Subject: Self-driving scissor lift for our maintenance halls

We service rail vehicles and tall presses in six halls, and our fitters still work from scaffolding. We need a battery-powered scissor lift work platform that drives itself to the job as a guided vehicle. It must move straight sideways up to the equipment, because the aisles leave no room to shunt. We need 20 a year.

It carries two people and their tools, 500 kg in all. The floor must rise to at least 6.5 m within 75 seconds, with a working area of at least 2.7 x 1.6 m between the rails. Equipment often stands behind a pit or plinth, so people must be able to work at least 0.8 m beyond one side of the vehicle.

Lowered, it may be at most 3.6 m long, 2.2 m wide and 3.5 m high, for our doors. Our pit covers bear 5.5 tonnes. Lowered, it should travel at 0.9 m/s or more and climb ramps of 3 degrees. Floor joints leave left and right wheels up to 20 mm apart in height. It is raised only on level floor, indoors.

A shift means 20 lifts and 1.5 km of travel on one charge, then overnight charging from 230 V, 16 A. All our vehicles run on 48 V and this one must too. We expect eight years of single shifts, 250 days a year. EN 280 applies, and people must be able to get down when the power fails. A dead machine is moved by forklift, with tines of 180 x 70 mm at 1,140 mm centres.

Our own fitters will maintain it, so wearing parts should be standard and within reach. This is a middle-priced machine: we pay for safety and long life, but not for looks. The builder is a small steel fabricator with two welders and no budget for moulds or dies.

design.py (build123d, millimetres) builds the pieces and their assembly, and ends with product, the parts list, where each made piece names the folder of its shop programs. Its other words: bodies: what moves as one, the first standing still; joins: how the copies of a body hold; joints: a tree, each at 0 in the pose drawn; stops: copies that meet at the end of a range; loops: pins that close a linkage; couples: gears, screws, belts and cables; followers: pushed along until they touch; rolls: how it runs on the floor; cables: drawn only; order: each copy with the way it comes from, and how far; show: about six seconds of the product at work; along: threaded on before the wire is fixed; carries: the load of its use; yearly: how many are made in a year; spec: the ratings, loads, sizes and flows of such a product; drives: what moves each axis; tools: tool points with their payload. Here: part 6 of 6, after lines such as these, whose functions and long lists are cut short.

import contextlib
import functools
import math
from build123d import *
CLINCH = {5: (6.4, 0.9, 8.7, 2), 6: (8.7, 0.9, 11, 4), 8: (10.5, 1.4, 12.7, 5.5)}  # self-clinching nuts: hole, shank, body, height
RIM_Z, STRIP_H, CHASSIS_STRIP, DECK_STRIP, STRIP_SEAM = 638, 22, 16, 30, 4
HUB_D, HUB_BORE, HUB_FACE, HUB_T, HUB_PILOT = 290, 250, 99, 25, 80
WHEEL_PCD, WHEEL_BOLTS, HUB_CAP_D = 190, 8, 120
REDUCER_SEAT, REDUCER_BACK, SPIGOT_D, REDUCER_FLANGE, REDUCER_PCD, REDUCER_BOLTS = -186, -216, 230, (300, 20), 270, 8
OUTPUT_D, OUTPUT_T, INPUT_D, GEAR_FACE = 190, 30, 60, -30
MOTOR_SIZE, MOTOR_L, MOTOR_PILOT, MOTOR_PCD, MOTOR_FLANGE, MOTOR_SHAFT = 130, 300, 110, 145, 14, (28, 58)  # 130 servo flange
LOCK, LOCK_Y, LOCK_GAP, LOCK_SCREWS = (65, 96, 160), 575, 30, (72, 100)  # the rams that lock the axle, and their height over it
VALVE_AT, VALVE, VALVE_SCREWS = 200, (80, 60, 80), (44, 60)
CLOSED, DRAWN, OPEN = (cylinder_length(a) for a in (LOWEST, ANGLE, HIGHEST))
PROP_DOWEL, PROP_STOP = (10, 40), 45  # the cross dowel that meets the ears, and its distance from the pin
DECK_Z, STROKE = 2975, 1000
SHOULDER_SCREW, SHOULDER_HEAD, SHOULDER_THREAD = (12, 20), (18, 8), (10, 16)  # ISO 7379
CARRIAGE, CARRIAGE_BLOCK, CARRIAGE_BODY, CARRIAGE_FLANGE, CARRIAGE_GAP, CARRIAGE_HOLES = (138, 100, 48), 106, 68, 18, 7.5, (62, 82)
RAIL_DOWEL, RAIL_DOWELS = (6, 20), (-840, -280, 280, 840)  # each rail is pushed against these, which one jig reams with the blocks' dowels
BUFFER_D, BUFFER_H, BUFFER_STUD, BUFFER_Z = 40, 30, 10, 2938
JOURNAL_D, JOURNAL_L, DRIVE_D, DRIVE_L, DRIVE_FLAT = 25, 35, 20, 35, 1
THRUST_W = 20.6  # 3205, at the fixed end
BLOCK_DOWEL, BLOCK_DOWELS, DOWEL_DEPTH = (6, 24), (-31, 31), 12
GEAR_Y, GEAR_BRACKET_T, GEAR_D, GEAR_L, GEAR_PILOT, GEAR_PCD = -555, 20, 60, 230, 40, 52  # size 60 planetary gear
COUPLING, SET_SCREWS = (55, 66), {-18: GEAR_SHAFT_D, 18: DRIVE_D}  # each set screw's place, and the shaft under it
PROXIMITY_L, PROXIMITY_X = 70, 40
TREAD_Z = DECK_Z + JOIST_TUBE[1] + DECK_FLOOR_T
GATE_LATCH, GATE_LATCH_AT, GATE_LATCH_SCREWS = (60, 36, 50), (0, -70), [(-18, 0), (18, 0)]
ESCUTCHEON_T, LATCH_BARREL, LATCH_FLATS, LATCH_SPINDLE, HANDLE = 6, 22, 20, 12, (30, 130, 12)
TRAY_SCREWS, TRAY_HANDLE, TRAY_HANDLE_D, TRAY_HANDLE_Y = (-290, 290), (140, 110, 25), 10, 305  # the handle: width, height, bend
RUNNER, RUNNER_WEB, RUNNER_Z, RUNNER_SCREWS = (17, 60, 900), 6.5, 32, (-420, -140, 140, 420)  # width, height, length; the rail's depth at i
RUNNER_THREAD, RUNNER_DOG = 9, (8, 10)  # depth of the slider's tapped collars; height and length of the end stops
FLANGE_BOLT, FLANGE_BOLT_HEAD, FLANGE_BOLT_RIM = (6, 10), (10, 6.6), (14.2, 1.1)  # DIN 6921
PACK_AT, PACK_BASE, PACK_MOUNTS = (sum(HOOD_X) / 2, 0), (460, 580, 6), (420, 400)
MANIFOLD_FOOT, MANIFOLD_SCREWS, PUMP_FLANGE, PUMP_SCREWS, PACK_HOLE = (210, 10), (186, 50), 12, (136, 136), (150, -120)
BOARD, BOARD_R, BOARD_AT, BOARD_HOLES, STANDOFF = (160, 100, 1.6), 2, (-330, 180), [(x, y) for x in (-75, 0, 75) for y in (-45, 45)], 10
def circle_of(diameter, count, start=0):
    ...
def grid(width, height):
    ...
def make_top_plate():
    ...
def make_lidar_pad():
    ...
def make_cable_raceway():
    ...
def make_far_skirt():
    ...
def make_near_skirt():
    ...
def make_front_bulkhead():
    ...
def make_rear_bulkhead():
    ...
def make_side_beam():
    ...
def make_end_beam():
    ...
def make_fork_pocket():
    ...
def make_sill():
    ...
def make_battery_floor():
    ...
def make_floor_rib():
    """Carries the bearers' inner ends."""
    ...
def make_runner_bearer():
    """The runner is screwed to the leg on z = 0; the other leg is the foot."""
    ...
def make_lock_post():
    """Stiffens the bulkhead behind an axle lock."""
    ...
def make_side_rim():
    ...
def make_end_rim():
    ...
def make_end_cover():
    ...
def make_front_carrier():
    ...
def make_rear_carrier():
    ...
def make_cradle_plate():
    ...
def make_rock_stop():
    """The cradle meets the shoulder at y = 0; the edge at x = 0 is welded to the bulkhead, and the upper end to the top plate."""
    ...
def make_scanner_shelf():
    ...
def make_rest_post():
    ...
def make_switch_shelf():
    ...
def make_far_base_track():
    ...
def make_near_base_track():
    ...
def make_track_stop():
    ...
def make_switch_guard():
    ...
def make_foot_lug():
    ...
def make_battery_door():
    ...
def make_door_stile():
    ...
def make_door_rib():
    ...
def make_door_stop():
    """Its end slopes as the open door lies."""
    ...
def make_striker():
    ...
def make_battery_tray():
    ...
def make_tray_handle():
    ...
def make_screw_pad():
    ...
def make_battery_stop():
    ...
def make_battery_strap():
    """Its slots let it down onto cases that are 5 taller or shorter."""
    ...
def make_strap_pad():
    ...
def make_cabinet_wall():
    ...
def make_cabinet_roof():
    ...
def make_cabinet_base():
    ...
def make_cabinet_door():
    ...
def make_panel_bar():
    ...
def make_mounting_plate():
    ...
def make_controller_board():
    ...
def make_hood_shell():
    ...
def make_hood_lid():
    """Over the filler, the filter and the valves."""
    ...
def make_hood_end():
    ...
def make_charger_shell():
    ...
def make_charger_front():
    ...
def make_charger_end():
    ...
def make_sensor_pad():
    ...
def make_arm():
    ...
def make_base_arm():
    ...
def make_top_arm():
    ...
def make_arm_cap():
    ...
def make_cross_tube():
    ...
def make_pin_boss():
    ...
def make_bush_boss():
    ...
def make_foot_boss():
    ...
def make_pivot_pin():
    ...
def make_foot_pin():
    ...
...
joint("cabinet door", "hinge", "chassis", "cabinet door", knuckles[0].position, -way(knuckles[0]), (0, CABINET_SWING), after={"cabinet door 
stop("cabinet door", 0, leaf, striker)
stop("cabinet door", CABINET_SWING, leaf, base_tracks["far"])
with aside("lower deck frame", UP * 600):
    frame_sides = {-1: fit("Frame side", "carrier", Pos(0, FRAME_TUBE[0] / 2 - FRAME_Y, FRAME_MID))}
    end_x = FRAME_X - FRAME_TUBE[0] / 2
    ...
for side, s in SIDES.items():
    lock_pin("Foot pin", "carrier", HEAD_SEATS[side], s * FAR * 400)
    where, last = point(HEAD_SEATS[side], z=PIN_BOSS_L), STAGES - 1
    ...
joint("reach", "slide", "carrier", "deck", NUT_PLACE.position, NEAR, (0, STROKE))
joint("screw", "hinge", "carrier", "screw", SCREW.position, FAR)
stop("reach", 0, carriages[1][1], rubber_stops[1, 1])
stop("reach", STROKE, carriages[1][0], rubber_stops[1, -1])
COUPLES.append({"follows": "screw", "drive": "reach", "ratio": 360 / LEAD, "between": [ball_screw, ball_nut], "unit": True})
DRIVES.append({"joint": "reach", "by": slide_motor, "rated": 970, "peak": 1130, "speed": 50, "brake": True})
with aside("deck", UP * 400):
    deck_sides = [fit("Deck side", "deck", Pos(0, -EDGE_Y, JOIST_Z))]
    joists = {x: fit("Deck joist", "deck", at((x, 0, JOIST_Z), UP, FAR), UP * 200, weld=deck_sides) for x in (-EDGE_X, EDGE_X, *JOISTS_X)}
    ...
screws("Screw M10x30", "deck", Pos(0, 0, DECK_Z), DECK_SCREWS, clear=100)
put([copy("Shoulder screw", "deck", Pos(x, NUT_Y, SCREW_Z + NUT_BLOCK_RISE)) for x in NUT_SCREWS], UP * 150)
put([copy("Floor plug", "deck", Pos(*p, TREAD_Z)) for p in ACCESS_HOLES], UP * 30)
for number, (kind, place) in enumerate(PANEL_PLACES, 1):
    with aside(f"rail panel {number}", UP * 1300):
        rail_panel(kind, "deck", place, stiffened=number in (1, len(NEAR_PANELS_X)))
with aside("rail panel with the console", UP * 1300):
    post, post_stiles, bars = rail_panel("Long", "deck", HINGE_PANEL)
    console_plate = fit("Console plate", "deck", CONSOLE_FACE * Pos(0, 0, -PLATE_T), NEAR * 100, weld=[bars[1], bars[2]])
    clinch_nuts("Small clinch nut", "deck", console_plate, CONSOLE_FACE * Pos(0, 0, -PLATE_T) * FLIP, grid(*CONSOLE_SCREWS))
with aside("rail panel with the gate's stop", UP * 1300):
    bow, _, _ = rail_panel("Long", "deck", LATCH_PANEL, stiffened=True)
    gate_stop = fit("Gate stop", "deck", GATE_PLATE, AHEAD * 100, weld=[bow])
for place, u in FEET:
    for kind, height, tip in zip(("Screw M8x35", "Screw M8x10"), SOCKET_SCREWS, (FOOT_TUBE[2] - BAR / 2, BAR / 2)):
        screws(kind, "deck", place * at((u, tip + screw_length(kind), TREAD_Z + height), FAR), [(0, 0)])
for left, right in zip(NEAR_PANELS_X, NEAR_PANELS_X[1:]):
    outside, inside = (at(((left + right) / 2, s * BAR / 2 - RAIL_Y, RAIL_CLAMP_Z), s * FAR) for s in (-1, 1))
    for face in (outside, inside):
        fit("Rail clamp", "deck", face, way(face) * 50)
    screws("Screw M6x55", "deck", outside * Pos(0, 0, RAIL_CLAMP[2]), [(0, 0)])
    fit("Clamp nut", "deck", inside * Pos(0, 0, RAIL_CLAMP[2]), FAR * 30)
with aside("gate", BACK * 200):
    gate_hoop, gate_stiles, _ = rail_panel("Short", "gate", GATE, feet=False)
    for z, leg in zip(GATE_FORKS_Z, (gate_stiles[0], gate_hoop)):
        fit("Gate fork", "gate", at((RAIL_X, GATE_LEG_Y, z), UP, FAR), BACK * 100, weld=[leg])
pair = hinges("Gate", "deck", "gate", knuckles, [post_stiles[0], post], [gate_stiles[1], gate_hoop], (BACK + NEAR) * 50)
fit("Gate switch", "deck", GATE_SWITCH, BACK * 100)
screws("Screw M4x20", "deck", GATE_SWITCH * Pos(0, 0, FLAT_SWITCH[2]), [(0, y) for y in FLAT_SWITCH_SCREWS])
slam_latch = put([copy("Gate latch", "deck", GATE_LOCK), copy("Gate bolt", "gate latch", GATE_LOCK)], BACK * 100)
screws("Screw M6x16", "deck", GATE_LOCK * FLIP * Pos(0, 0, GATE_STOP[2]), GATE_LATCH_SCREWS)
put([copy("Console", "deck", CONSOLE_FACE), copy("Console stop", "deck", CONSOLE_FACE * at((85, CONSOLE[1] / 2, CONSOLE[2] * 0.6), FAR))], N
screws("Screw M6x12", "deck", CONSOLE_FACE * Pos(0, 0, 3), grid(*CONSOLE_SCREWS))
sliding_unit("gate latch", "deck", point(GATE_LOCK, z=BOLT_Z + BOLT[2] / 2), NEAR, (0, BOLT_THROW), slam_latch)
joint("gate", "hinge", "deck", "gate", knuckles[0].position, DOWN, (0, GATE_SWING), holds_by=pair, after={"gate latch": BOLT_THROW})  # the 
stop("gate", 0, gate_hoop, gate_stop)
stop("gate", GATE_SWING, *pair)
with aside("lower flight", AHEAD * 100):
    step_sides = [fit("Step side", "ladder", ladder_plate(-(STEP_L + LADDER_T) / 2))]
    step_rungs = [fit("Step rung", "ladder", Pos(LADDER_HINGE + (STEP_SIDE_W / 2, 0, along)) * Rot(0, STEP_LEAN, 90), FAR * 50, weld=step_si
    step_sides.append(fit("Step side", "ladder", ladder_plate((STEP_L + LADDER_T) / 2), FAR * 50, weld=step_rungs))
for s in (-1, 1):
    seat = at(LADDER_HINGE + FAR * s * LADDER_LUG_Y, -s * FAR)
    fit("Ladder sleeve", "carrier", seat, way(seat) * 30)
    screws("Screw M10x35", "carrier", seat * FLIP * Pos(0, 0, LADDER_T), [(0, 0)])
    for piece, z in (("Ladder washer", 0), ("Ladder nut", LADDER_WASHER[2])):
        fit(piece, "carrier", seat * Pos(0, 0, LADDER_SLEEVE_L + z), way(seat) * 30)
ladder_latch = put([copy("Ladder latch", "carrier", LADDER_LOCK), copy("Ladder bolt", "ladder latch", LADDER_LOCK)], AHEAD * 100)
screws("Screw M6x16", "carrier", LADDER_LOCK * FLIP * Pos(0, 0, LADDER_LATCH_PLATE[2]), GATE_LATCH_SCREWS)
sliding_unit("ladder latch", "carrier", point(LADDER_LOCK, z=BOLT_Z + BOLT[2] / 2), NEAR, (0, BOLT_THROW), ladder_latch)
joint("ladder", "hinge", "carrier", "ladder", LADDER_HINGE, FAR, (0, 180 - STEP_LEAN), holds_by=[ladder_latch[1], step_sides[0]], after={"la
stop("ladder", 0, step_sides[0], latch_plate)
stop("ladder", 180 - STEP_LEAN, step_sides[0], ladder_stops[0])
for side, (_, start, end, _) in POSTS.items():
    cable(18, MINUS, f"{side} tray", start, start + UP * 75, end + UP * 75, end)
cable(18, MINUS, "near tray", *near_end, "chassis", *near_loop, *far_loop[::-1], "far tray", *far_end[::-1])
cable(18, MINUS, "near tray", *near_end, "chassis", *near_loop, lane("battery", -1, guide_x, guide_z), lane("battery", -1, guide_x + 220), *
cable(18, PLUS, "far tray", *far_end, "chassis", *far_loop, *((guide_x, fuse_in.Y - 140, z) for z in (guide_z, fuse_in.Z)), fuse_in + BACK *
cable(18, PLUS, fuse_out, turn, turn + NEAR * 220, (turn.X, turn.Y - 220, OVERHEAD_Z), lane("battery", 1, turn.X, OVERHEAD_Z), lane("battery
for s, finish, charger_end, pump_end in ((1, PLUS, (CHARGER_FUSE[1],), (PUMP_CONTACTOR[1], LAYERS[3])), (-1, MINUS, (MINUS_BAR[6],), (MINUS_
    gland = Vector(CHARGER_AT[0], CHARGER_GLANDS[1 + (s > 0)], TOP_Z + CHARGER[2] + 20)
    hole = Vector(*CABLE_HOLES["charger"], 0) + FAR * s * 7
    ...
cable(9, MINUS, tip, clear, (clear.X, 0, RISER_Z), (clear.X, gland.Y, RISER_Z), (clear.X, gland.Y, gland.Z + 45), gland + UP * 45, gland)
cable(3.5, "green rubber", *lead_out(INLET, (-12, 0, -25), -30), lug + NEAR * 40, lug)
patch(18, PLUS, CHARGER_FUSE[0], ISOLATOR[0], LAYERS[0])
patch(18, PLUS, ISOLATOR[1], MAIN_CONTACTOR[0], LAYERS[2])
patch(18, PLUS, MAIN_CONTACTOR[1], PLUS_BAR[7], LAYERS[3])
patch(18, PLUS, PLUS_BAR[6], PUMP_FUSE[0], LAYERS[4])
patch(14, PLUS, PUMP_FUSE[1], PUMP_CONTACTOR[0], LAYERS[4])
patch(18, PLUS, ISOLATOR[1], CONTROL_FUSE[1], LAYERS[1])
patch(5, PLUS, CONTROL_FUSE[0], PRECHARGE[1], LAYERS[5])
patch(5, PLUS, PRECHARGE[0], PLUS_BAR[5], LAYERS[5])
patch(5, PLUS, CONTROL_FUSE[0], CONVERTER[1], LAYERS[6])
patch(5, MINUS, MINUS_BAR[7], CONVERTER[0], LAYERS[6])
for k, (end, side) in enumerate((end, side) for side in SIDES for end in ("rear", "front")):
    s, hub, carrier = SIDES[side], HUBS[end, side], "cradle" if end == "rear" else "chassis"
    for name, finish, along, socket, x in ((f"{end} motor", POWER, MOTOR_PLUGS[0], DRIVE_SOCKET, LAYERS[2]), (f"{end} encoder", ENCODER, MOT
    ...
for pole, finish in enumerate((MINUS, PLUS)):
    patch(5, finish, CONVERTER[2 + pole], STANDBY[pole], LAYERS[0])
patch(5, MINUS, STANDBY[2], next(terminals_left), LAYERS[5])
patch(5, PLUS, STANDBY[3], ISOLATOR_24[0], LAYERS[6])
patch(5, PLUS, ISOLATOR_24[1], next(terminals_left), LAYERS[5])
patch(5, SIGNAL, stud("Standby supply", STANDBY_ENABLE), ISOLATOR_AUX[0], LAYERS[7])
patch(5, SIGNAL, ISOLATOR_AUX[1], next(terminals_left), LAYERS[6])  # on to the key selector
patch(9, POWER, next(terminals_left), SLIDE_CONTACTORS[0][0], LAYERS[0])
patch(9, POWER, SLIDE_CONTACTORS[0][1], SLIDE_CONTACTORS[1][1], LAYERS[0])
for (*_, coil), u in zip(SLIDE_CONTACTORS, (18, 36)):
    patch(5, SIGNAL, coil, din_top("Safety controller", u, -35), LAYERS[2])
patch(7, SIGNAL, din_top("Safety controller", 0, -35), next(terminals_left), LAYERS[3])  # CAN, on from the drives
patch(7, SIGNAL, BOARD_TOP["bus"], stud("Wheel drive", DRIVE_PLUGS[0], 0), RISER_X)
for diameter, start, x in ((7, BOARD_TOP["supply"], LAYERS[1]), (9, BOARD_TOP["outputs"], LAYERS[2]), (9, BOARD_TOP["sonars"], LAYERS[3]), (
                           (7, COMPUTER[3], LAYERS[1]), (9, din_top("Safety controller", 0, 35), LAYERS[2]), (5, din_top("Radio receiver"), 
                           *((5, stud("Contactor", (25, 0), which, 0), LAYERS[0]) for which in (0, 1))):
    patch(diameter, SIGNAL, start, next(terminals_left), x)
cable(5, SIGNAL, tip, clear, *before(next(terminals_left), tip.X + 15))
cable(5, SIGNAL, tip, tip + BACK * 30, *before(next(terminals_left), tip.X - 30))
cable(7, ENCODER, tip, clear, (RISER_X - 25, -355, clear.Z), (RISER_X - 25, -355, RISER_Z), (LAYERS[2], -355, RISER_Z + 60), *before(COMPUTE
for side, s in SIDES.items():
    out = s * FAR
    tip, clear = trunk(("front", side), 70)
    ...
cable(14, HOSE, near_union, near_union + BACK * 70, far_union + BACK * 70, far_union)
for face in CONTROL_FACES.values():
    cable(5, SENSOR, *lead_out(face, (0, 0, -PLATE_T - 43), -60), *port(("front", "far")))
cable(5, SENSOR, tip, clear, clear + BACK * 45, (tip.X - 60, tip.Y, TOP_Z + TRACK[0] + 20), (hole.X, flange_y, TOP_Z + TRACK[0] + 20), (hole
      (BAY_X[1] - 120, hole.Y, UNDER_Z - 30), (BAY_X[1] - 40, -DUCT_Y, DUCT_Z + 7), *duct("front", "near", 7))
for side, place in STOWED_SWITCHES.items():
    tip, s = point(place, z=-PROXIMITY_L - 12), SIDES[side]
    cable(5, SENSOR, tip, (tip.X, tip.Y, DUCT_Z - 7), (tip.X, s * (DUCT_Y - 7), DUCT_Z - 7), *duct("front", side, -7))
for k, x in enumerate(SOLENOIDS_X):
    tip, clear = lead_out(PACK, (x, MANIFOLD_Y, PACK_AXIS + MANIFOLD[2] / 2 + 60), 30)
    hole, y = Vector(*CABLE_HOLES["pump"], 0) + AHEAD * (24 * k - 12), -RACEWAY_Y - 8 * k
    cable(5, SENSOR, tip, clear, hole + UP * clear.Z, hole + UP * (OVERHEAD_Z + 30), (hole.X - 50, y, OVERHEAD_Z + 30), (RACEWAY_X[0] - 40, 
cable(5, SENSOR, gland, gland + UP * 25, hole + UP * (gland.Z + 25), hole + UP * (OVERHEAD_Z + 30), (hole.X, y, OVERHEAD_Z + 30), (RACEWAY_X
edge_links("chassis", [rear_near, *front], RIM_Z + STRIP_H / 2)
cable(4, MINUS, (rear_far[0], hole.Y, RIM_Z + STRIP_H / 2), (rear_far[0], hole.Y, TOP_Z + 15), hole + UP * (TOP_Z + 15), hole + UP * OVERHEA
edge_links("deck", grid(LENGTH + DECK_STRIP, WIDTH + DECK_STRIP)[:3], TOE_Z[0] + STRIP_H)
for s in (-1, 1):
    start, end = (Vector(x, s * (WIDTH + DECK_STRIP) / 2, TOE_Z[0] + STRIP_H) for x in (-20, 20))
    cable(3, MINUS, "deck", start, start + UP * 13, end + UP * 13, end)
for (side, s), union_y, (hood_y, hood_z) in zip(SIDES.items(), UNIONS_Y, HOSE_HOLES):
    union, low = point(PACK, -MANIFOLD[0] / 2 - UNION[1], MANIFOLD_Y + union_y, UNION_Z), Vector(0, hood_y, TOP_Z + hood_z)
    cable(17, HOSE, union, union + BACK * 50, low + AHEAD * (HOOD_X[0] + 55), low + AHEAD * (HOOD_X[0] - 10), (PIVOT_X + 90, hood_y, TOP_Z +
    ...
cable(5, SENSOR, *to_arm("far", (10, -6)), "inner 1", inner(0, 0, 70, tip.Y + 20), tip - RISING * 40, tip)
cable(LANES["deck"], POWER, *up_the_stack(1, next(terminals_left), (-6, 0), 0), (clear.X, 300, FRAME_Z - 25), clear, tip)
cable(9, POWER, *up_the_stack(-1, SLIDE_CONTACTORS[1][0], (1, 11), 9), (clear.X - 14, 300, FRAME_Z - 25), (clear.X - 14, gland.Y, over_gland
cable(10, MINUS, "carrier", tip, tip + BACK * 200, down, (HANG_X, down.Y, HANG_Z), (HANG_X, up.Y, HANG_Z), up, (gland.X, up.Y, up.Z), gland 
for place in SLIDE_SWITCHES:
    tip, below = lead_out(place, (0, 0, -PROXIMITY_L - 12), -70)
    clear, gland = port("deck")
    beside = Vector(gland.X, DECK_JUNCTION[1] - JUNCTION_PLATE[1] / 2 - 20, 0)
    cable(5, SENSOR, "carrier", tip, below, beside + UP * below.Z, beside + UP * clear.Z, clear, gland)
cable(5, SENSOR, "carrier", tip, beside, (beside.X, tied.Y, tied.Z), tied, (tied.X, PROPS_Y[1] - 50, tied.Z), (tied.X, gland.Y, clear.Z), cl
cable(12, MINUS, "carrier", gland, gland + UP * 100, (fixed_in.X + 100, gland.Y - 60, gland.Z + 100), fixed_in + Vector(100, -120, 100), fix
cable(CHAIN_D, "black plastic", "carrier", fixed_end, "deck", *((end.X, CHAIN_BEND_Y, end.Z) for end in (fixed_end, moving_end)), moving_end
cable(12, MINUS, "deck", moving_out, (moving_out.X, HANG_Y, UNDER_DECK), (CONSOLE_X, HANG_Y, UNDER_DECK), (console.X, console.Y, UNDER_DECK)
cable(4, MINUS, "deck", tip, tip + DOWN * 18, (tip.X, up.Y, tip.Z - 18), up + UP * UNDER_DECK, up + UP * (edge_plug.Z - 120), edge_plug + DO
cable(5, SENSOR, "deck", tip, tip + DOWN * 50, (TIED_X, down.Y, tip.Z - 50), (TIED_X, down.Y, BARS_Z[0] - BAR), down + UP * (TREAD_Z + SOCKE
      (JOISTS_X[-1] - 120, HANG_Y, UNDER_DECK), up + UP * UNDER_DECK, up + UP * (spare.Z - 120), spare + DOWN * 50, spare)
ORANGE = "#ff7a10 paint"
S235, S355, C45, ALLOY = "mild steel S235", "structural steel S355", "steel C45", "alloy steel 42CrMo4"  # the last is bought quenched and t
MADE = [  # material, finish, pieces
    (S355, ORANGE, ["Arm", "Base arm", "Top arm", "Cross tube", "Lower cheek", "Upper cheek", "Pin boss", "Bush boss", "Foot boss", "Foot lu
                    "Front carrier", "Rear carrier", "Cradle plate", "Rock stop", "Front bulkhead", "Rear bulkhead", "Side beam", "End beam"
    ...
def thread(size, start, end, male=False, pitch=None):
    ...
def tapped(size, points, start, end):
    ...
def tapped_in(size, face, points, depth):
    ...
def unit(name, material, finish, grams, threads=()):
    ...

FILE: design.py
WHEEL = "mecanum wheel 508 x 278, 2500 kg, ten polyurethane rollers on sealed bearings"
REDUCER = "cycloidal reducer 80:1, 1225 N m, sealed, for 2500 kg on its output flange"
WHEEL_MOTOR = "servo motor 48 V 3 kW 3000 rpm, 130 flange, with absolute encoder and 24 V spring brake"
CYLINDER = "single-acting hydraulic cylinder 90/70 x 1250, eyes with GE 50 spherical bearings, 250 bar"
POWER_UNIT = "hydraulic power unit 48 V 4 kW, 15 l/min, 160 bar, 28 l tank, with relief and lift valves, 15 l/min lowering flow regulator and normally open lowering valve"
GUIDE = "profile rail and carriage 35, long flanged, 1816 long, 60.2 kN"
BALL_SCREW = "ball screw and nut 32 x 10, thread 1200 long, 47.1 kN"
THRUST_BEARING = "double-row angular contact ball bearing 3205 2RS, 25 x 52 x 20.6"
SLIDE_MOTOR = "servo gear motor 24 V 60 W, planetary 10:1, with encoder and built-in CAN drive, separate logic and power supplies and 2 A brake output"
SLIDE_BRAKE = "spring-applied brake 16 N m, 24 V, bore 20, 128 x 57.4, flange"
DOOR_HINGE, GATE_HINGE = "weld-on hinge 16 x 80", "self-closing weld-on gate hinge 20 x 120 with 90 degree stop"
LATCH = "quarter-turn handle latch 22 mm with friction detent, cam 90"
PENDANT = "platform console 24 V with joystick, enabling switch, reset button, CAN terminator and emergency stop 2 NC"
BARREL_22 = [thread(22, (0, 0, 0), (0, 0, -13), True, 1.5)]
LATCH_THREAD = [thread(LATCH_BARREL, (0, 0, 0), (0, 0, CAM_Z), True, 1.5)]
PANEL_NUT = [thread(22, (0, 0, 0), (0, 0, -4), pitch=1.5)]
SOUNDER = "flashing buzzer 22 mm, 24 V 0.5 W, 85 dB"
AXLE_LOCK = "axle lock ram 40 x 46, 350 bar, sprung outward, with normally closed seat valve 24 V 18 W"
TRAY_RUNNER = "telescopic ball runner 60 x 17 x 900, 670 travel, 250 kg a pair, with hardened races, end stops and lock-in catch"
SLAM_LATCH = "slam latch with sprung bevelled bolt and knob, 15 throw"
SAFETY_EDGE = "pressure-sensitive safety edge {} x 22, 8.2 kohm, made up {} long"
BOUGHT = {
    "Left hand wheel": unit(WHEEL, "steel", "#c9cdd1 paint", 80000),
    "Right hand wheel": unit(WHEEL, "steel", "#c9cdd1 paint", 80000),
    "Wheel roller": unit(WHEEL, "polyurethane rubber", "#8f9296 rubber", 3500),
    "Hub cap": unit(WHEEL, "PA6", "black plastic", 200),
    "Reducer case": unit(REDUCER, "steel", "dark grey paint", 42000, tapped(8, circle_of(MOTOR_PCD, 4, 45), REDUCER_BACK, REDUCER_BACK + 20)),
    "Reducer output": unit(REDUCER, "steel", "blackened steel", 28000, tapped(16, circle_of(WHEEL_PCD, WHEEL_BOLTS), HUB_FACE, HUB_FACE - OUTPUT_T + 1)),
    "Reducer input": unit(REDUCER, "steel", "ground steel", 3500),
    "Wheel motor case": unit(WHEEL_MOTOR, "aluminium", "black paint", 14000),
    "Wheel motor rotor": unit(WHEEL_MOTOR, "steel", "ground steel", 5500),
    "Pivot bush": unit("flanged high-load bush 50 x 55 x 40, flange 65, 140 MPa swivelling", "steel with woven PTFE lining", "tin-plated steel", 145),
    "Cylinder barrel": unit(CYLINDER, "steel", ORANGE, 34000, tapped_in(6, VALVE_PAD, grid(*VALVE_SCREWS), 12)),
    "Cylinder rod": unit(CYLINDER, "steel, hard chromed", "chrome", 58000),
    "Holding valve": unit("cylinder valve block 250 bar, G 3/8: normally closed solenoid valve 24 V 18 W with pull-cable override, 10 l/min hose-burst flow limiter, 175 bar relief and pressure transducer", "steel", ORANGE, 3300),
    "Lock ram": unit(AXLE_LOCK, "steel", "black paint", 6500, tapped_in(10, LOCK_BACK, grid(*LOCK_SCREWS), 18)),
    "Lock plunger": unit(AXLE_LOCK, "steel, hard chromed", "chrome", 1100),
    "Prop pin": unit("clevis pin 20 x 44 with circlip groove, hardened", "steel", "zinc steel", 132),
    "Shaft circlip": {**unit("shaft circlip DIN 471 20 x 1.2, groove 19 x 1.3", "spring steel", "blackened steel", 1.3), "flexible": True},
    "Prop dowel": {"bought": "ISO2338 {}x{}".format(*PROP_DOWEL)},
    "Block dowel": {"bought": "ISO2338 {}x{}".format(*BLOCK_DOWEL)},
    "Rail dowel": {"bought": "ISO2338 {}x{}".format(*RAIL_DOWEL)},
    "Shoulder screw": unit("shoulder screw 12 x 20, M10, ISO 7379, 12.9", "alloy steel 12.9", "blackened steel", 40, [thread(SHOULDER_THREAD[0], (0, 0, 0), (0, 0, -SHOULDER_THREAD[1]), True)]),
    "Runner rail": unit(TRAY_RUNNER, "steel", "zinc steel", 2250, tapped_in(6, RUNNER_BACK, [(z, 0) for z in RUNNER_SCREWS], RUNNER_WEB)),
    "Runner slider": unit(TRAY_RUNNER, "steel", "zinc steel", 1700, tapped_in(6, RUNNER_FACE, [(z, 0) for z in TRAY_SCREWS], RUNNER_THREAD)),
    "Gate latch": unit(SLAM_LATCH, "aluminium", ORANGE, 230, tapped(6, GATE_LATCH_SCREWS, 0, 14)),
    "Gate bolt": unit(SLAM_LATCH, "steel", "zinc steel", 150),
    "Ladder latch": unit(SLAM_LATCH, "aluminium", ORANGE, 230, tapped(6, GATE_LATCH_SCREWS, 0, 14)),
    "Ladder bolt": unit(SLAM_LATCH, "steel", "zinc steel", 150),
    "Chain bracket": unit("end bracket of an energy chain 26 x 30, radius 100, 1.5 m", "PA6", "black plastic", 30),
    "Chassis side strip": unit(SAFETY_EDGE.format(CHASSIS_STRIP, 3176), "rubber EPDM", "black rubber", 1150),
    "Chassis end strip": unit(SAFETY_EDGE.format(CHASSIS_STRIP, 1982), "rubber EPDM", "black rubber", 720),
    "Deck side strip": unit(SAFETY_EDGE.format(DECK_STRIP, 1578), "rubber EPDM", "black rubber", 950),
    "Deck end strip": unit(SAFETY_EDGE.format(DECK_STRIP, 1960), "rubber EPDM", "black rubber", 1180),
    "Lowering handle": unit("sprung pull handle for two Bowden cables", "aluminium", "red paint", 260),
    "Oil tank": unit(POWER_UNIT, "steel", "dark grey paint", 42000, tapped(8, MANIFOLD_HOLES, PACK_BASE[2], 0)),
    "Valve manifold": unit(POWER_UNIT, "aluminium", "aluminium", 9000, tapped_in(8, PUMP_FACE, grid(*PUMP_SCREWS), 16)),
    "Pump motor": unit(POWER_UNIT, "steel", "black paint", 21000),
    "Rubber mount": unit("rubber buffer mount 40 x 30 M8, stud and tapped hole", "rubber NR", "black rubber", 85, [thread(8, (0, 0, 0), (0, 0, -BUFFER_STUD), True), thread(8, (0, 0, BUFFER_H), (0, 0, BUFFER_H - 12))]),
    "Rubber stop": unit("rubber buffer stop 40 x 20 M8, one stud", "rubber NR", "black rubber", 50, [thread(8, (0, 0, 0), (0, 0, -BUFFER_STUD), True)]),
    "Profile rail": unit(GUIDE, "bearing steel", "ground steel", 11400),
    "Carriage": unit(GUIDE, "bearing steel", "ground steel", 2060, tapped(10, grid(*CARRIAGE_HOLES), CARRIAGE[2], CARRIAGE[2] - CARRIAGE_FLANGE)),
    "Ball screw": unit(BALL_SCREW, "bearing steel", "bright steel", 7480, [thread(JOURNAL_D, (0, 0, -JOURNAL_L), (0, 0, -THRUST_W), True, 1.5)]),
    "Ball nut": unit(BALL_SCREW, "bearing steel", "grey steel", 935),
    "Bearing inner ring": {"bought": "BEARING 6205"},
    "Bearing outer ring": {"bought": "BEARING 6205"},
    "Thrust inner ring": unit(THRUST_BEARING, "bearing steel", "ground steel", 65),
    "Thrust outer ring": unit(THRUST_BEARING, "bearing steel", "ground steel", 115),
    "Lock nut": unit("precision lock nut M25 x 1.5", "steel", "blackened steel", 55, [thread(JOURNAL_D, (0, 0, 0), (0, 0, 12), pitch=1.5)]),
    "Circlip": {**unit("external circlip DIN 471 25 x 1.2", "spring steel", "blackened steel", 2), "flexible": True},
    "Coupling": unit("jaw coupling with slip clutch 55 x 66, bores 14 and 20, set to 2 N m", "aluminium", "aluminium", 420, [thread(6, (0, COUPLING[0] / 2, z), (0, shaft / 2, z)) for z, shaft in SET_SCREWS.items()]),
    "Slide motor case": unit(SLIDE_MOTOR, "aluminium", "black paint", 2200, tapped(5, circle_of(GEAR_PCD, 4, 45), 0, -14)),
    "Slide motor shaft": unit(SLIDE_MOTOR, "steel", "ground steel", 380),
    "Slide brake case": unit(SLIDE_BRAKE, S235, "zinc steel", 3200),
    "Slide brake rotor": unit(SLIDE_BRAKE, "steel hub, aluminium disc with linings", "blackened steel", 255),
    "Brake key": unit("parallel key DIN6885 A 6 x 6 x 18, steel C45", C45, "bright steel", 4.7),
    "Door hinge pin": unit(DOOR_HINGE, S235, ORANGE, 90),
    "Door hinge eye": unit(DOOR_HINGE, S235, ORANGE, 55),
    "Gate hinge pin": unit(GATE_HINGE, S235, ORANGE, 225),
    "Gate hinge eye": unit(GATE_HINGE, S235, ORANGE, 115),
    "Bay latch body": unit(LATCH, "zinc die-cast", "#a9a9a0 paint", 420, LATCH_THREAD),
    "Bay latch handle": unit(LATCH, "zinc die-cast", "#3a3a38 paint", 190),
    "Cabinet latch body": unit(LATCH, "zinc die-cast", "#f4f4f0 paint", 260, LATCH_THREAD),
    "Cabinet latch handle": unit(LATCH, "zinc die-cast", "#f4f4f0 paint", 190),
    "Latch nut": unit(LATCH, "steel", "zinc steel", 6, PANEL_NUT),
    "Latch cam": unit(LATCH, "steel", "zinc steel", 68),
    "Stop button": unit("emergency stop button 22 mm, 40 mm head, twist release", "PA6", "#f02838 plastic", 28, BARREL_22),
    "Reset button": unit("push button 22 mm, flush", "PA6", "#5a2014 plastic", 16, BARREL_22),
    "Selector": unit("key selector switch 22 mm, 3 positions", "PA6", "black plastic", 30, BARREL_22),
    "Lift switch": unit("selector switch 22 mm, 3 positions, sprung back to the middle", "PA6", "black plastic", 24, BARREL_22),
    "Alarm": unit(SOUNDER, "PA6", "#e8a000 plastic", 30, BARREL_22),
    "Alarm nut": unit(SOUNDER, "PA6", "black plastic", 2, PANEL_NUT),
    "Contact block": unit("fixing ring with two contact blocks for 22 mm operators, 24 V 3 A", "PA6", "grey plastic", 32, [thread(22, (0, 0, 0), (0, 0, -11), pitch=1.5)]),
    "Ultrasonic sensor": unit("ultrasonic sensor M18 x 1, 24 V, 2 m", "PBT", "#ffe9b0 plastic", 45, [thread(18, (0, 0, 0), (0, 0, -30), True)]),
    "Proximity switch": unit("inductive proximity switch M18 x 1, 24 V, 8 mm range", "brass", "nickel", 70, [thread(18, (0, 0, 0), (0, 0, -PROXIMITY_L), True)]),
    "Stowed switch": unit("inductive safety switch M18 x 1, 24 V, flush, 5 mm range, two self-testing outputs", "brass", "nickel", 70, [thread(18, (0, 0, 0), (0, 0, -PROXIMITY_L), True)]),
    "Sensor nut": unit("thin lock nut M18 x 1", "brass", "nickel", 8, [thread(18, (0, 0, 0), (0, 0, 4))]),
    "Gate switch": unit("inductive safety switch, flat, 24 V, 10 mm range", "PBT", "#7a1c10 plastic", 50),
    "Tilt sensor": unit("two-axis inclinometer 24 V, CAN", "aluminium", "black paint", 150),
    "Safety scanner": unit("safety laser scanner 24 V 4 W, 275 degrees, switched fields", "aluminium", "#3a2a20 paint", 700),
    "Lidar": unit("navigation lidar 24 V 12 W, 360 degrees", "aluminium", "white paint", 2400),
    "Battery": unit("AGM traction battery 12 V 300 Ah", "lead and PP", "dark grey plastic", 78000),
    "Charger": unit("fan-cooled battery charger 230 V to 48 V 50 A, with fuse, thermal cut-out and drive-away interlock contact", "aluminium", "aluminium", 11000),
    "Mains inlet": unit("panel inlet IEC 60309 230 V 16 A", "PA6", "#2050a0 plastic", 120),
    "Wheel drive": unit("servo drive 48 V, motor current 80 A and 240 A peak, battery current limited to 90 A, CAN, safe torque off, brake output, encoder output", "aluminium", "#30343a paint", 2300),
    "Contactor": unit("DC contactor 48 V 400 A, 24 V coil", "bakelite", "black plastic", 1300),
    "Slide contactor": unit("two-pole miniature contactor 24 V DC 16 A, 24 V coil, with mirror contact", "PA6", "grey plastic", 230),
    "Main fuse": unit("covered fuse holder with 400 A 80 V fuse", "PBT", "black plastic", 300),
    "Pump fuse": unit("covered fuse holder with 200 A 80 V fuse", "PBT", "black plastic", 200),
    "Charger fuse": unit("covered fuse holder with 80 A 80 V fuse", "PBT", "black plastic", 200),
    "Control fuse": unit("covered fuse holder with 20 A 80 V fuse", "PBT", "black plastic", 200),
    "Fuse bar": unit("covered bus bar 500 A with two studs and six fused ways, 4 x 100 A and 2 x 10 A, 80 V", "PBT", "black plastic", 1100),
    "Precharge unit": unit("precharge relay 48 V with 10 ohm 50 W resistor, 24 V coil", "aluminium", "aluminium", 220),
    "Standby supply": unit("standby supply 24 V 20 A with 2 Ah lead battery, charger, change-over, fuse, deep-discharge cut-off and an enable input that switches off output and battery", "aluminium", "grey paint", 2200),
    "Isolator": unit("two-pole battery isolator 48 V 400 A with auxiliary contact", "PA6", "red plastic", 560),
    "Bus bar": unit("insulated bus bar 500 A, eight studs", "copper", "copper", 900),
    "Navigation computer": unit("fanless navigation computer 24 V 25 W, CAN and Ethernet", "aluminium", "aluminium", 1400),
    "Converter": unit("DC converter 48 V to 24 V 20 A, fused", "aluminium", "aluminium", 900),
    "DIN rail": unit("top-hat rail EN 60715 35 x 7.5, 280 long", "steel", "zinc steel", 90),
    "Safety controller": unit("two-channel safety controller 24 V with scanner, edge, analogue and speed inputs, delayed outputs and two CAN plugs", "PA6", "yellow plastic", 620),
    "Terminal row": unit("row of 17 fused three-level rail terminals, 24 V", "PA6", "grey plastic", 180),
    "Radio receiver": unit("radio receiver 24 V, CAN", "PA6", "grey plastic", 210),
    "Junction box": unit("junction box IP67 with terminals 32 A, twelve glands and a trunk gland", "PC", "grey plastic", 260),
    "Plate grommet": unit("open grommet for a 40 mm hole in 4 mm plate", "rubber EPDM", "black rubber", 5),
    "Sheet grommet": unit("open grommet for a 40 mm hole in 3 mm sheet", "rubber EPDM", "black rubber", 5),
    "Bulkhead grommet": unit("open grommet for a 40 mm hole in 6 mm plate", "rubber EPDM", "black rubber", 6),
    "Floor plug": unit("blanking plug for a 22 mm hole in 3 mm sheet", "rubber EPDM", "black rubber", 4),
    "Ladder plug": unit("tube end plug for tube 50 x 30 x 3", "polyethylene", "black plastic", 10),
    "Ladder washer": unit("large or penny washer ISO7093 M10, 30 x 2.5, zinc steel", "mild steel", "zinc steel", 12.2),
    "Ladder nut": {"bought": "ISO7040 M10"},
    "Duct trim": unit("edge trim for 7 mm plate, 1.7 m", "rubber EPDM", "black rubber", 100),
    "Inlet clinch nut": {"bought": "CLINCH M5"},
    "Guide liner": unit("square grommet for 40 x 40 x 2 tube, 30 long", "rubber EPDM", "black rubber", 12),
    "Small clinch nut": {"bought": "CLINCH M6"},
    "Large clinch nut": unit("self-clinching nut M8", "steel", "zinc steel", 4, [thread(8, (0, 0, CLINCH[8][3]), (0, 0, -CLINCH[8][1]))]),
    "Earth stud": {"bought": "STUD M6x16"},
    "Earth lug": unit("crimp ring terminal M6, 1.5-2.5 mm2", "copper, tinned", "tin", 1),
    "Spring washer": unit("spring lock washer M6, DIN 127 B", "spring steel", "zinc steel", 1),
    "Earth nut": {"bought": "ISO4032 M6"},
    "Clamp nut": {"bought": "ISO7040 M6"},
    "Flange bolt": unit("hex flange bolt M6 x 10, class 8.8, zinc plated, DIN 6921", "steel, class 8.8", "zinc steel", 7.1, [thread(FLANGE_BOLT[0], (0, 0, -2), (0, 0, -FLANGE_BOLT[1]), True)]),
    "Standoff": unit("hexagon standoff M3 x 10, male and female", "brass", "nickel", 2, [thread(3, (0, 0, 0), (0, 0, -6), True), thread(3, (0, 0, STANDOFF), (0, 0, STANDOFF - 7))]),
    "Console": unit(PENDANT, "aluminium", ORANGE, 2600),
    "Console stop": unit(PENDANT, "PA6", "#f02838 plastic", 28),
    "Set screw": {"bought": f"ISO4026 M6x{SET_SCREW_L}"},
}
SCREW_KINDS = {"Screw": ("ISO4762", "blackened steel"), "Cover screw": ("ISO7380", ORANGE), "Button screw": ("ISO7380", "blackened steel"), "Board screw": ("ISO7045", "zinc steel")}


def screw_of(piece):
    """'Screw M8x20' as standard, size and length."""
    kind, _, size = piece.rpartition(" M")
    return SCREW_KINDS[kind][0], *map(int, size.split("x"))

def copies(piece, shape):
    return [place * shape for place in PLACES[piece]]


if __name__ == "__main__":
    assembly = Compound(children=[
        *copies("Top plate", make_top_plate()),  # Top plate
        *copies("Large clinch nut", make_large_clinch_nut()),  # Large clinch nut
        *copies("Side beam", make_side_beam()),  # Side beam
        *copies("End beam", make_end_beam()),  # End beam
        *copies("Front bulkhead", make_front_bulkhead()),  # Front bulkhead
        *copies("Rear bulkhead", make_rear_bulkhead()),  # Rear bulkhead
        *copies("Front carrier", make_front_carrier()),  # Front carrier
        *copies("Bush boss", make_bush_boss()),  # Bush boss
        *copies("Rock stop", make_rock_stop()),  # Rock stop
        *copies("Lock post", make_lock_post()),  # Lock post
        *copies("Cable guide", make_cable_guide()),  # Cable guide
        *copies("Battery floor", make_battery_floor()),  # Battery floor
        *copies("Small clinch nut", make_small_clinch_nut()),  # Small clinch nut
        *copies("Fork pocket", make_fork_pocket()),  # Fork pocket
        *copies("Floor rib", make_floor_rib()),  # Floor rib
        *copies("Sill", make_sill()),  # Sill
        *copies("Near skirt", make_near_skirt()),  # Near skirt
        *copies("Striker", make_striker()),  # Striker
        *copies("Door stop", make_door_stop()),  # Door stop
        *copies("Near base track", make_near_base_track()),  # Near base track
        *copies("Foot lug", make_foot_lug()),  # Foot lug
        *copies("Foot boss", make_foot_boss()),  # Foot boss
        *copies("Track stop", make_track_stop()),  # Track stop
        *copies("Switch guard", make_switch_guard()),  # Switch guard
        *copies("Rest post", make_rest_post()),  # Rest post
        *copies("Switch shelf", make_switch_shelf()),  # Switch shelf
        *copies("Far skirt", make_far_skirt()),  # Far skirt
        *copies("Far base track", make_far_base_track()),  # Far base track
        *copies("Scanner shelf", make_scanner_shelf()),  # Scanner shelf
        *copies("Cable raceway", make_cable_raceway()),  # Cable raceway
        *copies("Lidar pad", make_lidar_pad()),  # Lidar pad
        *copies("Side rim", make_side_rim()),  # Side rim
        *copies("End rim", make_end_rim()),  # End rim
        *copies("Pivot bush", make_pivot_bush()),  # Pivot bush
        *copies("Guide liner", make_guide_liner()),  # Guide liner
        *copies("Lock ram", make_lock_ram()),  # Lock ram
        *copies("Lock plunger", make_lock_plunger()),  # Lock plunger
        *copies("Screw M10x20", make_screw(*screw_of("Screw M10x20"))),  # Screw M10x20
        *copies("Cradle plate", make_cradle_plate()),  # Cradle plate
        *copies("Rear carrier", make_rear_carrier()),  # Rear carrier
        *copies("Pin boss", make_pin_boss()),  # Pin boss
        *copies("Pivot pin", make_pivot_pin()),  # Pivot pin
        *copies("Keeper", make_keeper()),  # Keeper
        *copies("Screw M8x20", make_screw(*screw_of("Screw M8x20"))),  # Screw M8x20
        *copies("Reducer case", make_reducer_case()),  # Reducer case
        *copies("Reducer output", make_reducer_output()),  # Reducer output
        *copies("Reducer input", make_reducer_input()),  # Reducer input
        *copies("Wheel motor case", make_wheel_motor_case()),  # Wheel motor case
        *copies("Wheel motor rotor", make_wheel_motor_rotor()),  # Wheel motor rotor
        *copies("Screw M8x30", make_screw(*screw_of("Screw M8x30"))),  # Screw M8x30
        *copies("Screw M12x40", make_screw(*screw_of("Screw M12x40"))),  # Screw M12x40
        *copies("Wheel roller", make_wheel_roller()),  # Wheel roller
        *copies("Left hand wheel", make_left_hand_wheel()),  # Left hand wheel
        *copies("Hub cap", make_hub_cap()),  # Hub cap
        *copies("Screw M16x50", make_screw(*screw_of("Screw M16x50"))),  # Screw M16x50
        *copies("Right hand wheel", make_right_hand_wheel()),  # Right hand wheel
        *copies("Stop button", make_stop_button()),  # Stop button
        *copies("Contact block", make_contact_block()),  # Contact block
        *copies("Reset button", make_reset_button()),  # Reset button
        *copies("Selector", make_selector()),  # Selector
        *copies("Lift switch", make_lift_switch()),  # Lift switch
        *copies("Junction box", make_junction_box()),  # Junction box
        *copies("Screw M5x8", make_screw(*screw_of("Screw M5x8"))),  # Screw M5x8
        *copies("Plate grommet", make_plate_grommet()),  # Plate grommet
        *copies("Bulkhead grommet", make_bulkhead_grommet()),  # Bulkhead grommet
        *copies("Ultrasonic sensor", make_ultrasonic_sensor()),  # Ultrasonic sensor
        *copies("Sensor nut", make_sensor_nut()),  # Sensor nut
        *copies("Safety scanner", make_safety_scanner()),  # Safety scanner
        *copies("Screw M6x16", make_screw(*screw_of("Screw M6x16"))),  # Screw M6x16
        *copies("End cover", make_end_cover()),  # End cover
        *copies("Cover screw M6x12", make_screw(*screw_of("Cover screw M6x12"))),  # Cover screw M6x12
        *copies("Chassis side strip", make_chassis_side_strip()),  # Chassis side strip
        *copies("Chassis end strip", make_chassis_end_strip()),  # Chassis end strip
        *copies("Proximity switch", make_proximity_switch()),  # Proximity switch
        *copies("Stowed switch", make_stowed_switch()),  # Stowed switch
        *copies("Lidar", make_lidar()),  # Lidar
        *copies("Screw M6x12", make_screw(*screw_of("Screw M6x12"))),  # Screw M6x12
        *copies("Main fuse", make_main_fuse()),  # Main fuse
        *copies("Screw M5x10", make_screw(*screw_of("Screw M5x10"))),  # Screw M5x10
        *copies("Battery tray", make_battery_tray()),  # Battery tray
        *copies("Battery stop", make_battery_stop()),  # Battery stop
        *copies("Tray handle", make_tray_handle()),  # Tray handle
        *copies("Screw pad", make_screw_pad()),  # Screw pad
        *copies("Runner rail", make_runner_rail()),  # Runner rail
        *copies("Runner slider", make_runner_slider()),  # Runner slider
        *copies("Runner bearer", make_runner_bearer()),  # Runner bearer
        *copies("Screw M6x10", make_screw(*screw_of("Screw M6x10"))),  # Screw M6x10
        *copies("Battery", make_battery()),  # Battery
        *copies("Battery strap", make_battery_strap()),  # Battery strap
        *copies("Strap pad", make_strap_pad()),  # Strap pad
        *copies("Cover screw M6x10", make_screw(*screw_of("Cover screw M6x10"))),  # Cover screw M6x10
        *copies("Flange bolt", make_flange_bolt()),  # Flange bolt
        *copies("Battery door", make_battery_door()),  # Battery door
        *copies("Door stile", make_door_stile()),  # Door stile
        *copies("Door rib", make_door_rib()),  # Door rib
        *copies("Bay latch body", make_bay_latch_body()),  # Bay latch body
        *copies("Bay latch handle", make_bay_latch_handle()),  # Bay latch handle
        *copies("Latch nut", make_latch_nut()),  # Latch nut
        *copies("Latch cam", make_latch_cam()),  # Latch cam
        *copies("Door hinge pin", make_door_hinge_pin()),  # Door hinge pin
        *copies("Door hinge eye", make_door_hinge_eye()),  # Door hinge eye
        *copies("Rubber mount", make_rubber_mount()),  # Rubber mount
        *copies("Oil tank", make_oil_tank()),  # Oil tank
        *copies("Valve manifold", make_valve_manifold()),  # Valve manifold
        *copies("Screw M8x16", make_screw(*screw_of("Screw M8x16"))),  # Screw M8x16
        *copies("Pump motor", make_pump_motor()),  # Pump motor
        *copies("Screw M8x25", make_screw(*screw_of("Screw M8x25"))),  # Screw M8x25
        *copies("Hood end", make_hood_end()),  # Hood end
        *copies("Sheet grommet", make_sheet_grommet()),  # Sheet grommet
        *copies("Hood shell", make_hood_shell()),  # Hood shell
        *copies("Hood lid", make_hood_lid()),  # Hood lid
        *copies("Charger", make_charger()),  # Charger
        *copies("Charger shell", make_charger_shell()),  # Charger shell
        *copies("Inlet clinch nut", make_inlet_clinch_nut()),  # Inlet clinch nut
        *copies("Charger end", make_charger_end()),  # Charger end
        *copies("Charger front", make_charger_front()),  # Charger front
        *copies("Earth stud", make_earth_stud()),  # Earth stud
        *copies("Earth lug", make_earth_lug()),  # Earth lug
        *copies("Spring washer", make_spring_washer()),  # Spring washer
        *copies("Earth nut", make_earth_nut()),  # Earth nut
        *copies("Mains inlet", make_mains_inlet()),  # Mains inlet
        *copies("Lowering handle", make_lowering_handle()),  # Lowering handle
        *copies("Base arm", make_base_arm()),  # Base arm
        *copies("Arm cap", make_arm_cap()),  # Arm cap
        *copies("Cross tube", make_cross_tube()),  # Cross tube
        *copies("Cylinder beam", make_cylinder_beam()),  # Cylinder beam
        *copies("Lower cheek", make_lower_cheek()),  # Lower cheek
        *copies("Cylinder lug", make_cylinder_lug()),  # Cylinder lug
        *copies("Hose stay", make_hose_stay()),  # Hose stay
        *copies("Sensor pad", make_sensor_pad()),  # Sensor pad
        *copies("Tilt sensor", make_tilt_sensor()),  # Tilt sensor
        *copies("Screw M5x12", make_screw(*screw_of("Screw M5x12"))),  # Screw M5x12
        *copies("Foot pin", make_foot_pin()),  # Foot pin
        *copies("Arm", make_arm()),  # Arm
        *copies("Track roller", make_track_roller()),  # Track roller
        *copies("Wear ring", make_wear_ring()),  # Wear ring
        *copies("Roller washer", make_roller_washer()),  # Roller washer
        *copies("Roller pin", make_roller_pin()),  # Roller pin
        *copies("Button screw M8x20", make_screw(*screw_of("Button screw M8x20"))),  # Button screw M8x20
        *copies("Prop ear", make_prop_ear()),  # Prop ear
        *copies("Service prop", make_service_prop()),  # Service prop
        *copies("Prop dowel", make_prop_dowel()),  # Prop dowel
        *copies("Prop pin", make_prop_pin()),  # Prop pin
        *copies("Shaft circlip", make_shaft_circlip()),  # Shaft circlip
        *copies("Top arm", make_top_arm()),  # Top arm
        *copies("Cylinder barrel", make_cylinder_barrel()),  # Cylinder barrel
        *copies("Cylinder rod", make_cylinder_rod()),  # Cylinder rod
        *copies("Holding valve", make_holding_valve()),  # Holding valve
        *copies("Screw M6x90", make_screw(*screw_of("Screw M6x90"))),  # Screw M6x90
        *copies("Short spacer", make_short_spacer()),  # Short spacer
        *copies("Long spacer", make_long_spacer()),  # Long spacer
        *copies("Cylinder pin", make_cylinder_pin()),  # Cylinder pin
        *copies("Upper cheek", make_upper_cheek()),  # Upper cheek
        *copies("Cabinet base", make_cabinet_base()),  # Cabinet base
        *copies("Cabinet wall", make_cabinet_wall()),  # Cabinet wall
        *copies("Panel bar", make_panel_bar()),  # Panel bar
        *copies("Cabinet roof", make_cabinet_roof()),  # Cabinet roof
        *copies("Duct trim", make_duct_trim()),  # Duct trim
        *copies("Mounting plate", make_mounting_plate()),  # Mounting plate
        *copies("Wheel drive", make_wheel_drive()),  # Wheel drive
        *copies("Contactor", make_contactor()),  # Contactor
        *copies("Precharge unit", make_precharge_unit()),  # Precharge unit
        *copies("Charger fuse", make_charger_fuse()),  # Charger fuse
        *copies("Control fuse", make_control_fuse()),  # Control fuse
        *copies("Pump fuse", make_pump_fuse()),  # Pump fuse
        *copies("Slide contactor", make_slide_contactor()),  # Slide contactor
        *copies("Isolator", make_isolator()),  # Isolator
        *copies("Bus bar", make_bus_bar()),  # Bus bar
        *copies("Fuse bar", make_fuse_bar()),  # Fuse bar
        *copies("Navigation computer", make_navigation_computer()),  # Navigation computer
        *copies("Converter", make_converter()),  # Converter
        *copies("Standby supply", make_standby_supply()),  # Standby supply
        *copies("DIN rail", make_din_rail()),  # DIN rail
        *copies("Safety controller", make_safety_controller()),  # Safety controller
        *copies("Terminal row", make_terminal_row()),  # Terminal row
        *copies("Radio receiver", make_radio_receiver()),  # Radio receiver
        *copies("Standoff", make_standoff()),  # Standoff
        *copies("Controller board", make_controller_board()),  # Controller board
        *copies("Board screw M3x6", make_screw(*screw_of("Board screw M3x6"))),  # Board screw M3x6
        *copies("Alarm", make_alarm()),  # Alarm
        *copies("Alarm nut", make_alarm_nut()),  # Alarm nut
        *copies("Cabinet door", make_cabinet_door()),  # Cabinet door
        *copies("Cabinet latch body", make_cabinet_latch_body()),  # Cabinet latch body
        *copies("Cabinet latch handle", make_cabinet_latch_handle()),  # Cabinet latch handle
        *copies("Frame side", make_frame_side()),  # Frame side
        *copies("Frame cross", make_frame_cross()),  # Frame cross
        *copies("Head beam", make_head_beam()),  # Head beam
        *copies("Head beam cap", make_head_beam_cap()),  # Head beam cap
        *copies("Frame cap", make_frame_cap()),  # Frame cap
        *copies("Hanger", make_hanger()),  # Hanger
        *copies("Top track", make_top_track()),  # Top track
        *copies("Track backing", make_track_backing()),  # Track backing
        *copies("Pivot ear", make_pivot_ear()),  # Pivot ear
        *copies("Tie plate", make_tie_plate()),  # Tie plate
        *copies("Frame post", make_frame_post()),  # Frame post
        *copies("Frame ledge", make_frame_ledge()),  # Frame ledge
        *copies("Guide prop", make_guide_prop()),  # Guide prop
        *copies("Left bracket", make_left_bracket()),  # Left bracket
        *copies("Far bracket", make_far_bracket()),  # Far bracket
        *copies("Guide beam", make_guide_beam()),  # Guide beam
        *copies("Stop pad", make_stop_pad()),  # Stop pad
        *copies("Rail seat", make_rail_seat()),  # Rail seat
        *copies("Right bracket", make_right_bracket()),  # Right bracket
        *copies("Screw bed", make_screw_bed()),  # Screw bed
        *copies("Junction plate", make_junction_plate()),  # Junction plate
        *copies("Chain trough", make_chain_trough()),  # Chain trough
        *copies("Guard bar", make_guard_bar()),  # Guard bar
        *copies("Ladder rail", make_ladder_rail()),  # Ladder rail
        *copies("Ladder rung", make_ladder_rung()),  # Ladder rung
        *copies("Ladder stop", make_ladder_stop()),  # Ladder stop
        *copies("Ladder lug", make_ladder_lug()),  # Ladder lug
        *copies("Ladder latch plate", make_ladder_latch_plate()),  # Ladder latch plate
        *copies("Ladder plug", make_ladder_plug()),  # Ladder plug
        *copies("Block dowel", make_block_dowel()),  # Block dowel
        *copies("Chain bracket", make_chain_bracket()),  # Chain bracket
        *copies("Rubber stop", make_rubber_stop()),  # Rubber stop
        *copies("Rail dowel", make_rail_dowel()),  # Rail dowel
        *copies("Carriage", make_carriage()),  # Carriage
        *copies("Profile rail", make_profile_rail()),  # Profile rail
        *copies("Ball screw", make_ball_screw()),  # Ball screw
        *copies("Ball nut", make_ball_nut()),  # Ball nut
        *copies("Nut block", make_nut_block()),  # Nut block
        *copies("Fixed block", make_fixed_block()),  # Fixed block
        *copies("Thrust inner ring", make_thrust_inner_ring()),  # Thrust inner ring
        *copies("Thrust outer ring", make_thrust_outer_ring()),  # Thrust outer ring
        *copies("Floating block", make_floating_block()),  # Floating block
        *copies("Bearing inner ring", make_bearing_inner_ring()),  # Bearing inner ring
        *copies("Bearing outer ring", make_bearing_outer_ring()),  # Bearing outer ring
        *copies("Circlip", make_circlip()),  # Circlip
        *copies("Brake key", make_brake_key()),  # Brake key
        *copies("Slide brake case", make_slide_brake_case()),  # Slide brake case
        *copies("Slide brake rotor", make_slide_brake_rotor()),  # Slide brake rotor
        *copies("Screw M6x70", make_screw(*screw_of("Screw M6x70"))),  # Screw M6x70
        *copies("Lock nut", make_lock_nut()),  # Lock nut
        *copies("Bearing ring", make_bearing_ring()),  # Bearing ring
        *copies("Screw M5x16", make_screw(*screw_of("Screw M5x16"))),  # Screw M5x16
        *copies("Coupling", make_coupling()),  # Coupling
        *copies("Motor bracket", make_motor_bracket()),  # Motor bracket
        *copies("Slide motor case", make_slide_motor_case()),  # Slide motor case
        *copies("Slide motor shaft", make_slide_motor_shaft()),  # Slide motor shaft
        *copies("Screw M5x30", make_screw(*screw_of("Screw M5x30"))),  # Screw M5x30
        *copies("Set screw", make_set_screw()),  # Set screw
        *copies("Screw M10x30", make_screw(*screw_of("Screw M10x30"))),  # Screw M10x30
        *copies("Coupling guard", make_coupling_guard()),  # Coupling guard
        *copies("Roller spacer", make_roller_spacer()),  # Roller spacer
        *copies("Top roller pin", make_top_roller_pin()),  # Top roller pin
        *copies("Deck side", make_deck_side()),  # Deck side
        *copies("Deck joist", make_deck_joist()),  # Deck joist
        *copies("Girder flange", make_girder_flange()),  # Girder flange
        *copies("Girder web", make_girder_web()),  # Girder web
        *copies("Carriage pad", make_carriage_pad()),  # Carriage pad
        *copies("Nut pad", make_nut_pad()),  # Nut pad
        *copies("Deck floor", make_deck_floor()),  # Deck floor
        *copies("End toe board", make_end_toe_board()),  # End toe board
        *copies("Side toe board", make_side_toe_board()),  # Side toe board
        *copies("Rail socket", make_rail_socket()),  # Rail socket
        *copies("Harness anchor", make_harness_anchor()),  # Harness anchor
        *copies("Deck side strip", make_deck_side_strip()),  # Deck side strip
        *copies("Deck end strip", make_deck_end_strip()),  # Deck end strip
        *copies("Shoulder screw", make_shoulder_screw()),  # Shoulder screw
        *copies("Floor plug", make_floor_plug()),  # Floor plug
        *copies("Side hoop", make_side_hoop()),  # Side hoop
        *copies("Side bar", make_side_bar()),  # Side bar
        *copies("Upper upright", make_upper_upright()),  # Upper upright
        *copies("Rail link", make_rail_link()),  # Rail link
        *copies("Rail stiffener", make_rail_stiffener()),  # Rail stiffener
        *copies("Rail stile", make_rail_stile()),  # Rail stile
        *copies("Lower upright", make_lower_upright()),  # Lower upright
        *copies("Rail foot", make_rail_foot()),  # Rail foot
        *copies("Short hoop", make_short_hoop()),  # Short hoop

        *copies("Short bar", make_short_bar()),  # Short bar
        *copies("Long hoop", make_long_hoop()),  # Long hoop
        *copies("Long bar", make_long_bar()),  # Long bar
        *copies("Console plate", make_console_plate()),  # Console plate
        *copies("Gate stop", make_gate_stop()),  # Gate stop
        *copies("Screw M8x35", make_screw(*screw_of("Screw M8x35"))),  # Screw M8x35
        *copies("Screw M8x10", make_screw(*screw_of("Screw M8x10"))),  # Screw M8x10
        *copies("Rail clamp", make_rail_clamp()),  # Rail clamp
        *copies("Screw M6x55", make_screw(*screw_of("Screw M6x55"))),  # Screw M6x55
        *copies("Clamp nut", make_clamp_nut()),  # Clamp nut
        *copies("Gate fork", make_gate_fork()),  # Gate fork
        *copies("Gate hinge pin", make_gate_hinge_pin()),  # Gate hinge pin
        *copies("Gate hinge eye", make_gate_hinge_eye()),  # Gate hinge eye
        *copies("Gate switch", make_gate_switch()),  # Gate switch
        *copies("Screw M4x20", make_screw(*screw_of("Screw M4x20"))),  # Screw M4x20
        *copies("Gate latch", make_gate_latch()),  # Gate latch
        *copies("Gate bolt", make_gate_bolt()),  # Gate bolt
        *copies("Console", make_console()),  # Console
        *copies("Console stop", make_console_stop()),  # Console stop
        *copies("Step side", make_step_side()),  # Step side
        *copies("Step rung", make_step_rung()),  # Step rung
        *copies("Ladder sleeve", make_ladder_sleeve()),  # Ladder sleeve
        *copies("Screw M10x35", make_screw(*screw_of("Screw M10x35"))),  # Screw M10x35
        *copies("Ladder washer", make_ladder_washer()),  # Ladder washer
        *copies("Ladder nut", make_ladder_nut()),  # Ladder nut
        *copies("Ladder latch", make_ladder_latch()),  # Ladder latch
        *copies("Ladder bolt", make_ladder_bolt()),  # Ladder bolt
    ])

product = {
    "name": "Scissor lift AGV work platform",
    "yearly": 20,
    "pieces": {
        **{name: {"folder": name.lower().replace(" ", "_"), "material": material, "finish": finish} for material, finish, names in MADE for name in names},
        **BOUGHT,
        **{name: {"bought": "{} M{}x{}".format(*screw_of(name)), "finish": SCREW_KINDS[name.rpartition(" M")[0]][1]} for name in PLACES if name.rpartition(" M")[0] in SCREW_KINDS},
    },
    "bodies": BODIES,
    "joins": JOINS,
    "joints": JOINTS,
    "stops": STOPS,
    "loops": LOOPS,
    "couples": COUPLES,
    "followers": FOLLOWERS,
    "drives": DRIVES,
    "rolls": {"along": [1, 0, 0], "wheels": TYRES},  # its mecanum wheels also drive it sideways and turn it on the spot
    "tools": [{"on": deck_floor, "at": [0, 0, TREAD_Z], "payload_kg": 500}],
    "carries": [{"on": [deck_floor], "newtons": 4900}],
    "cables": CABLES,
    "order": ORDER,
    "show": [
        {"move": {"lift": math.ceil(CLOSED - DRAWN)}, "seconds": 0.7},
        {"move": {"roll": 1200}, "seconds": 1.3},
        {"move": {"lift": 800}, "seconds": 2},
        {"move": {"reach": STROKE}, "seconds": 1.2},
        {"move": {"reach": 0}, "seconds": 0.8},
        {"move": {"lift": 0}, "seconds": 1.2},
    ],
    "spec": {"grams": 4325000, "volts": 48},
}
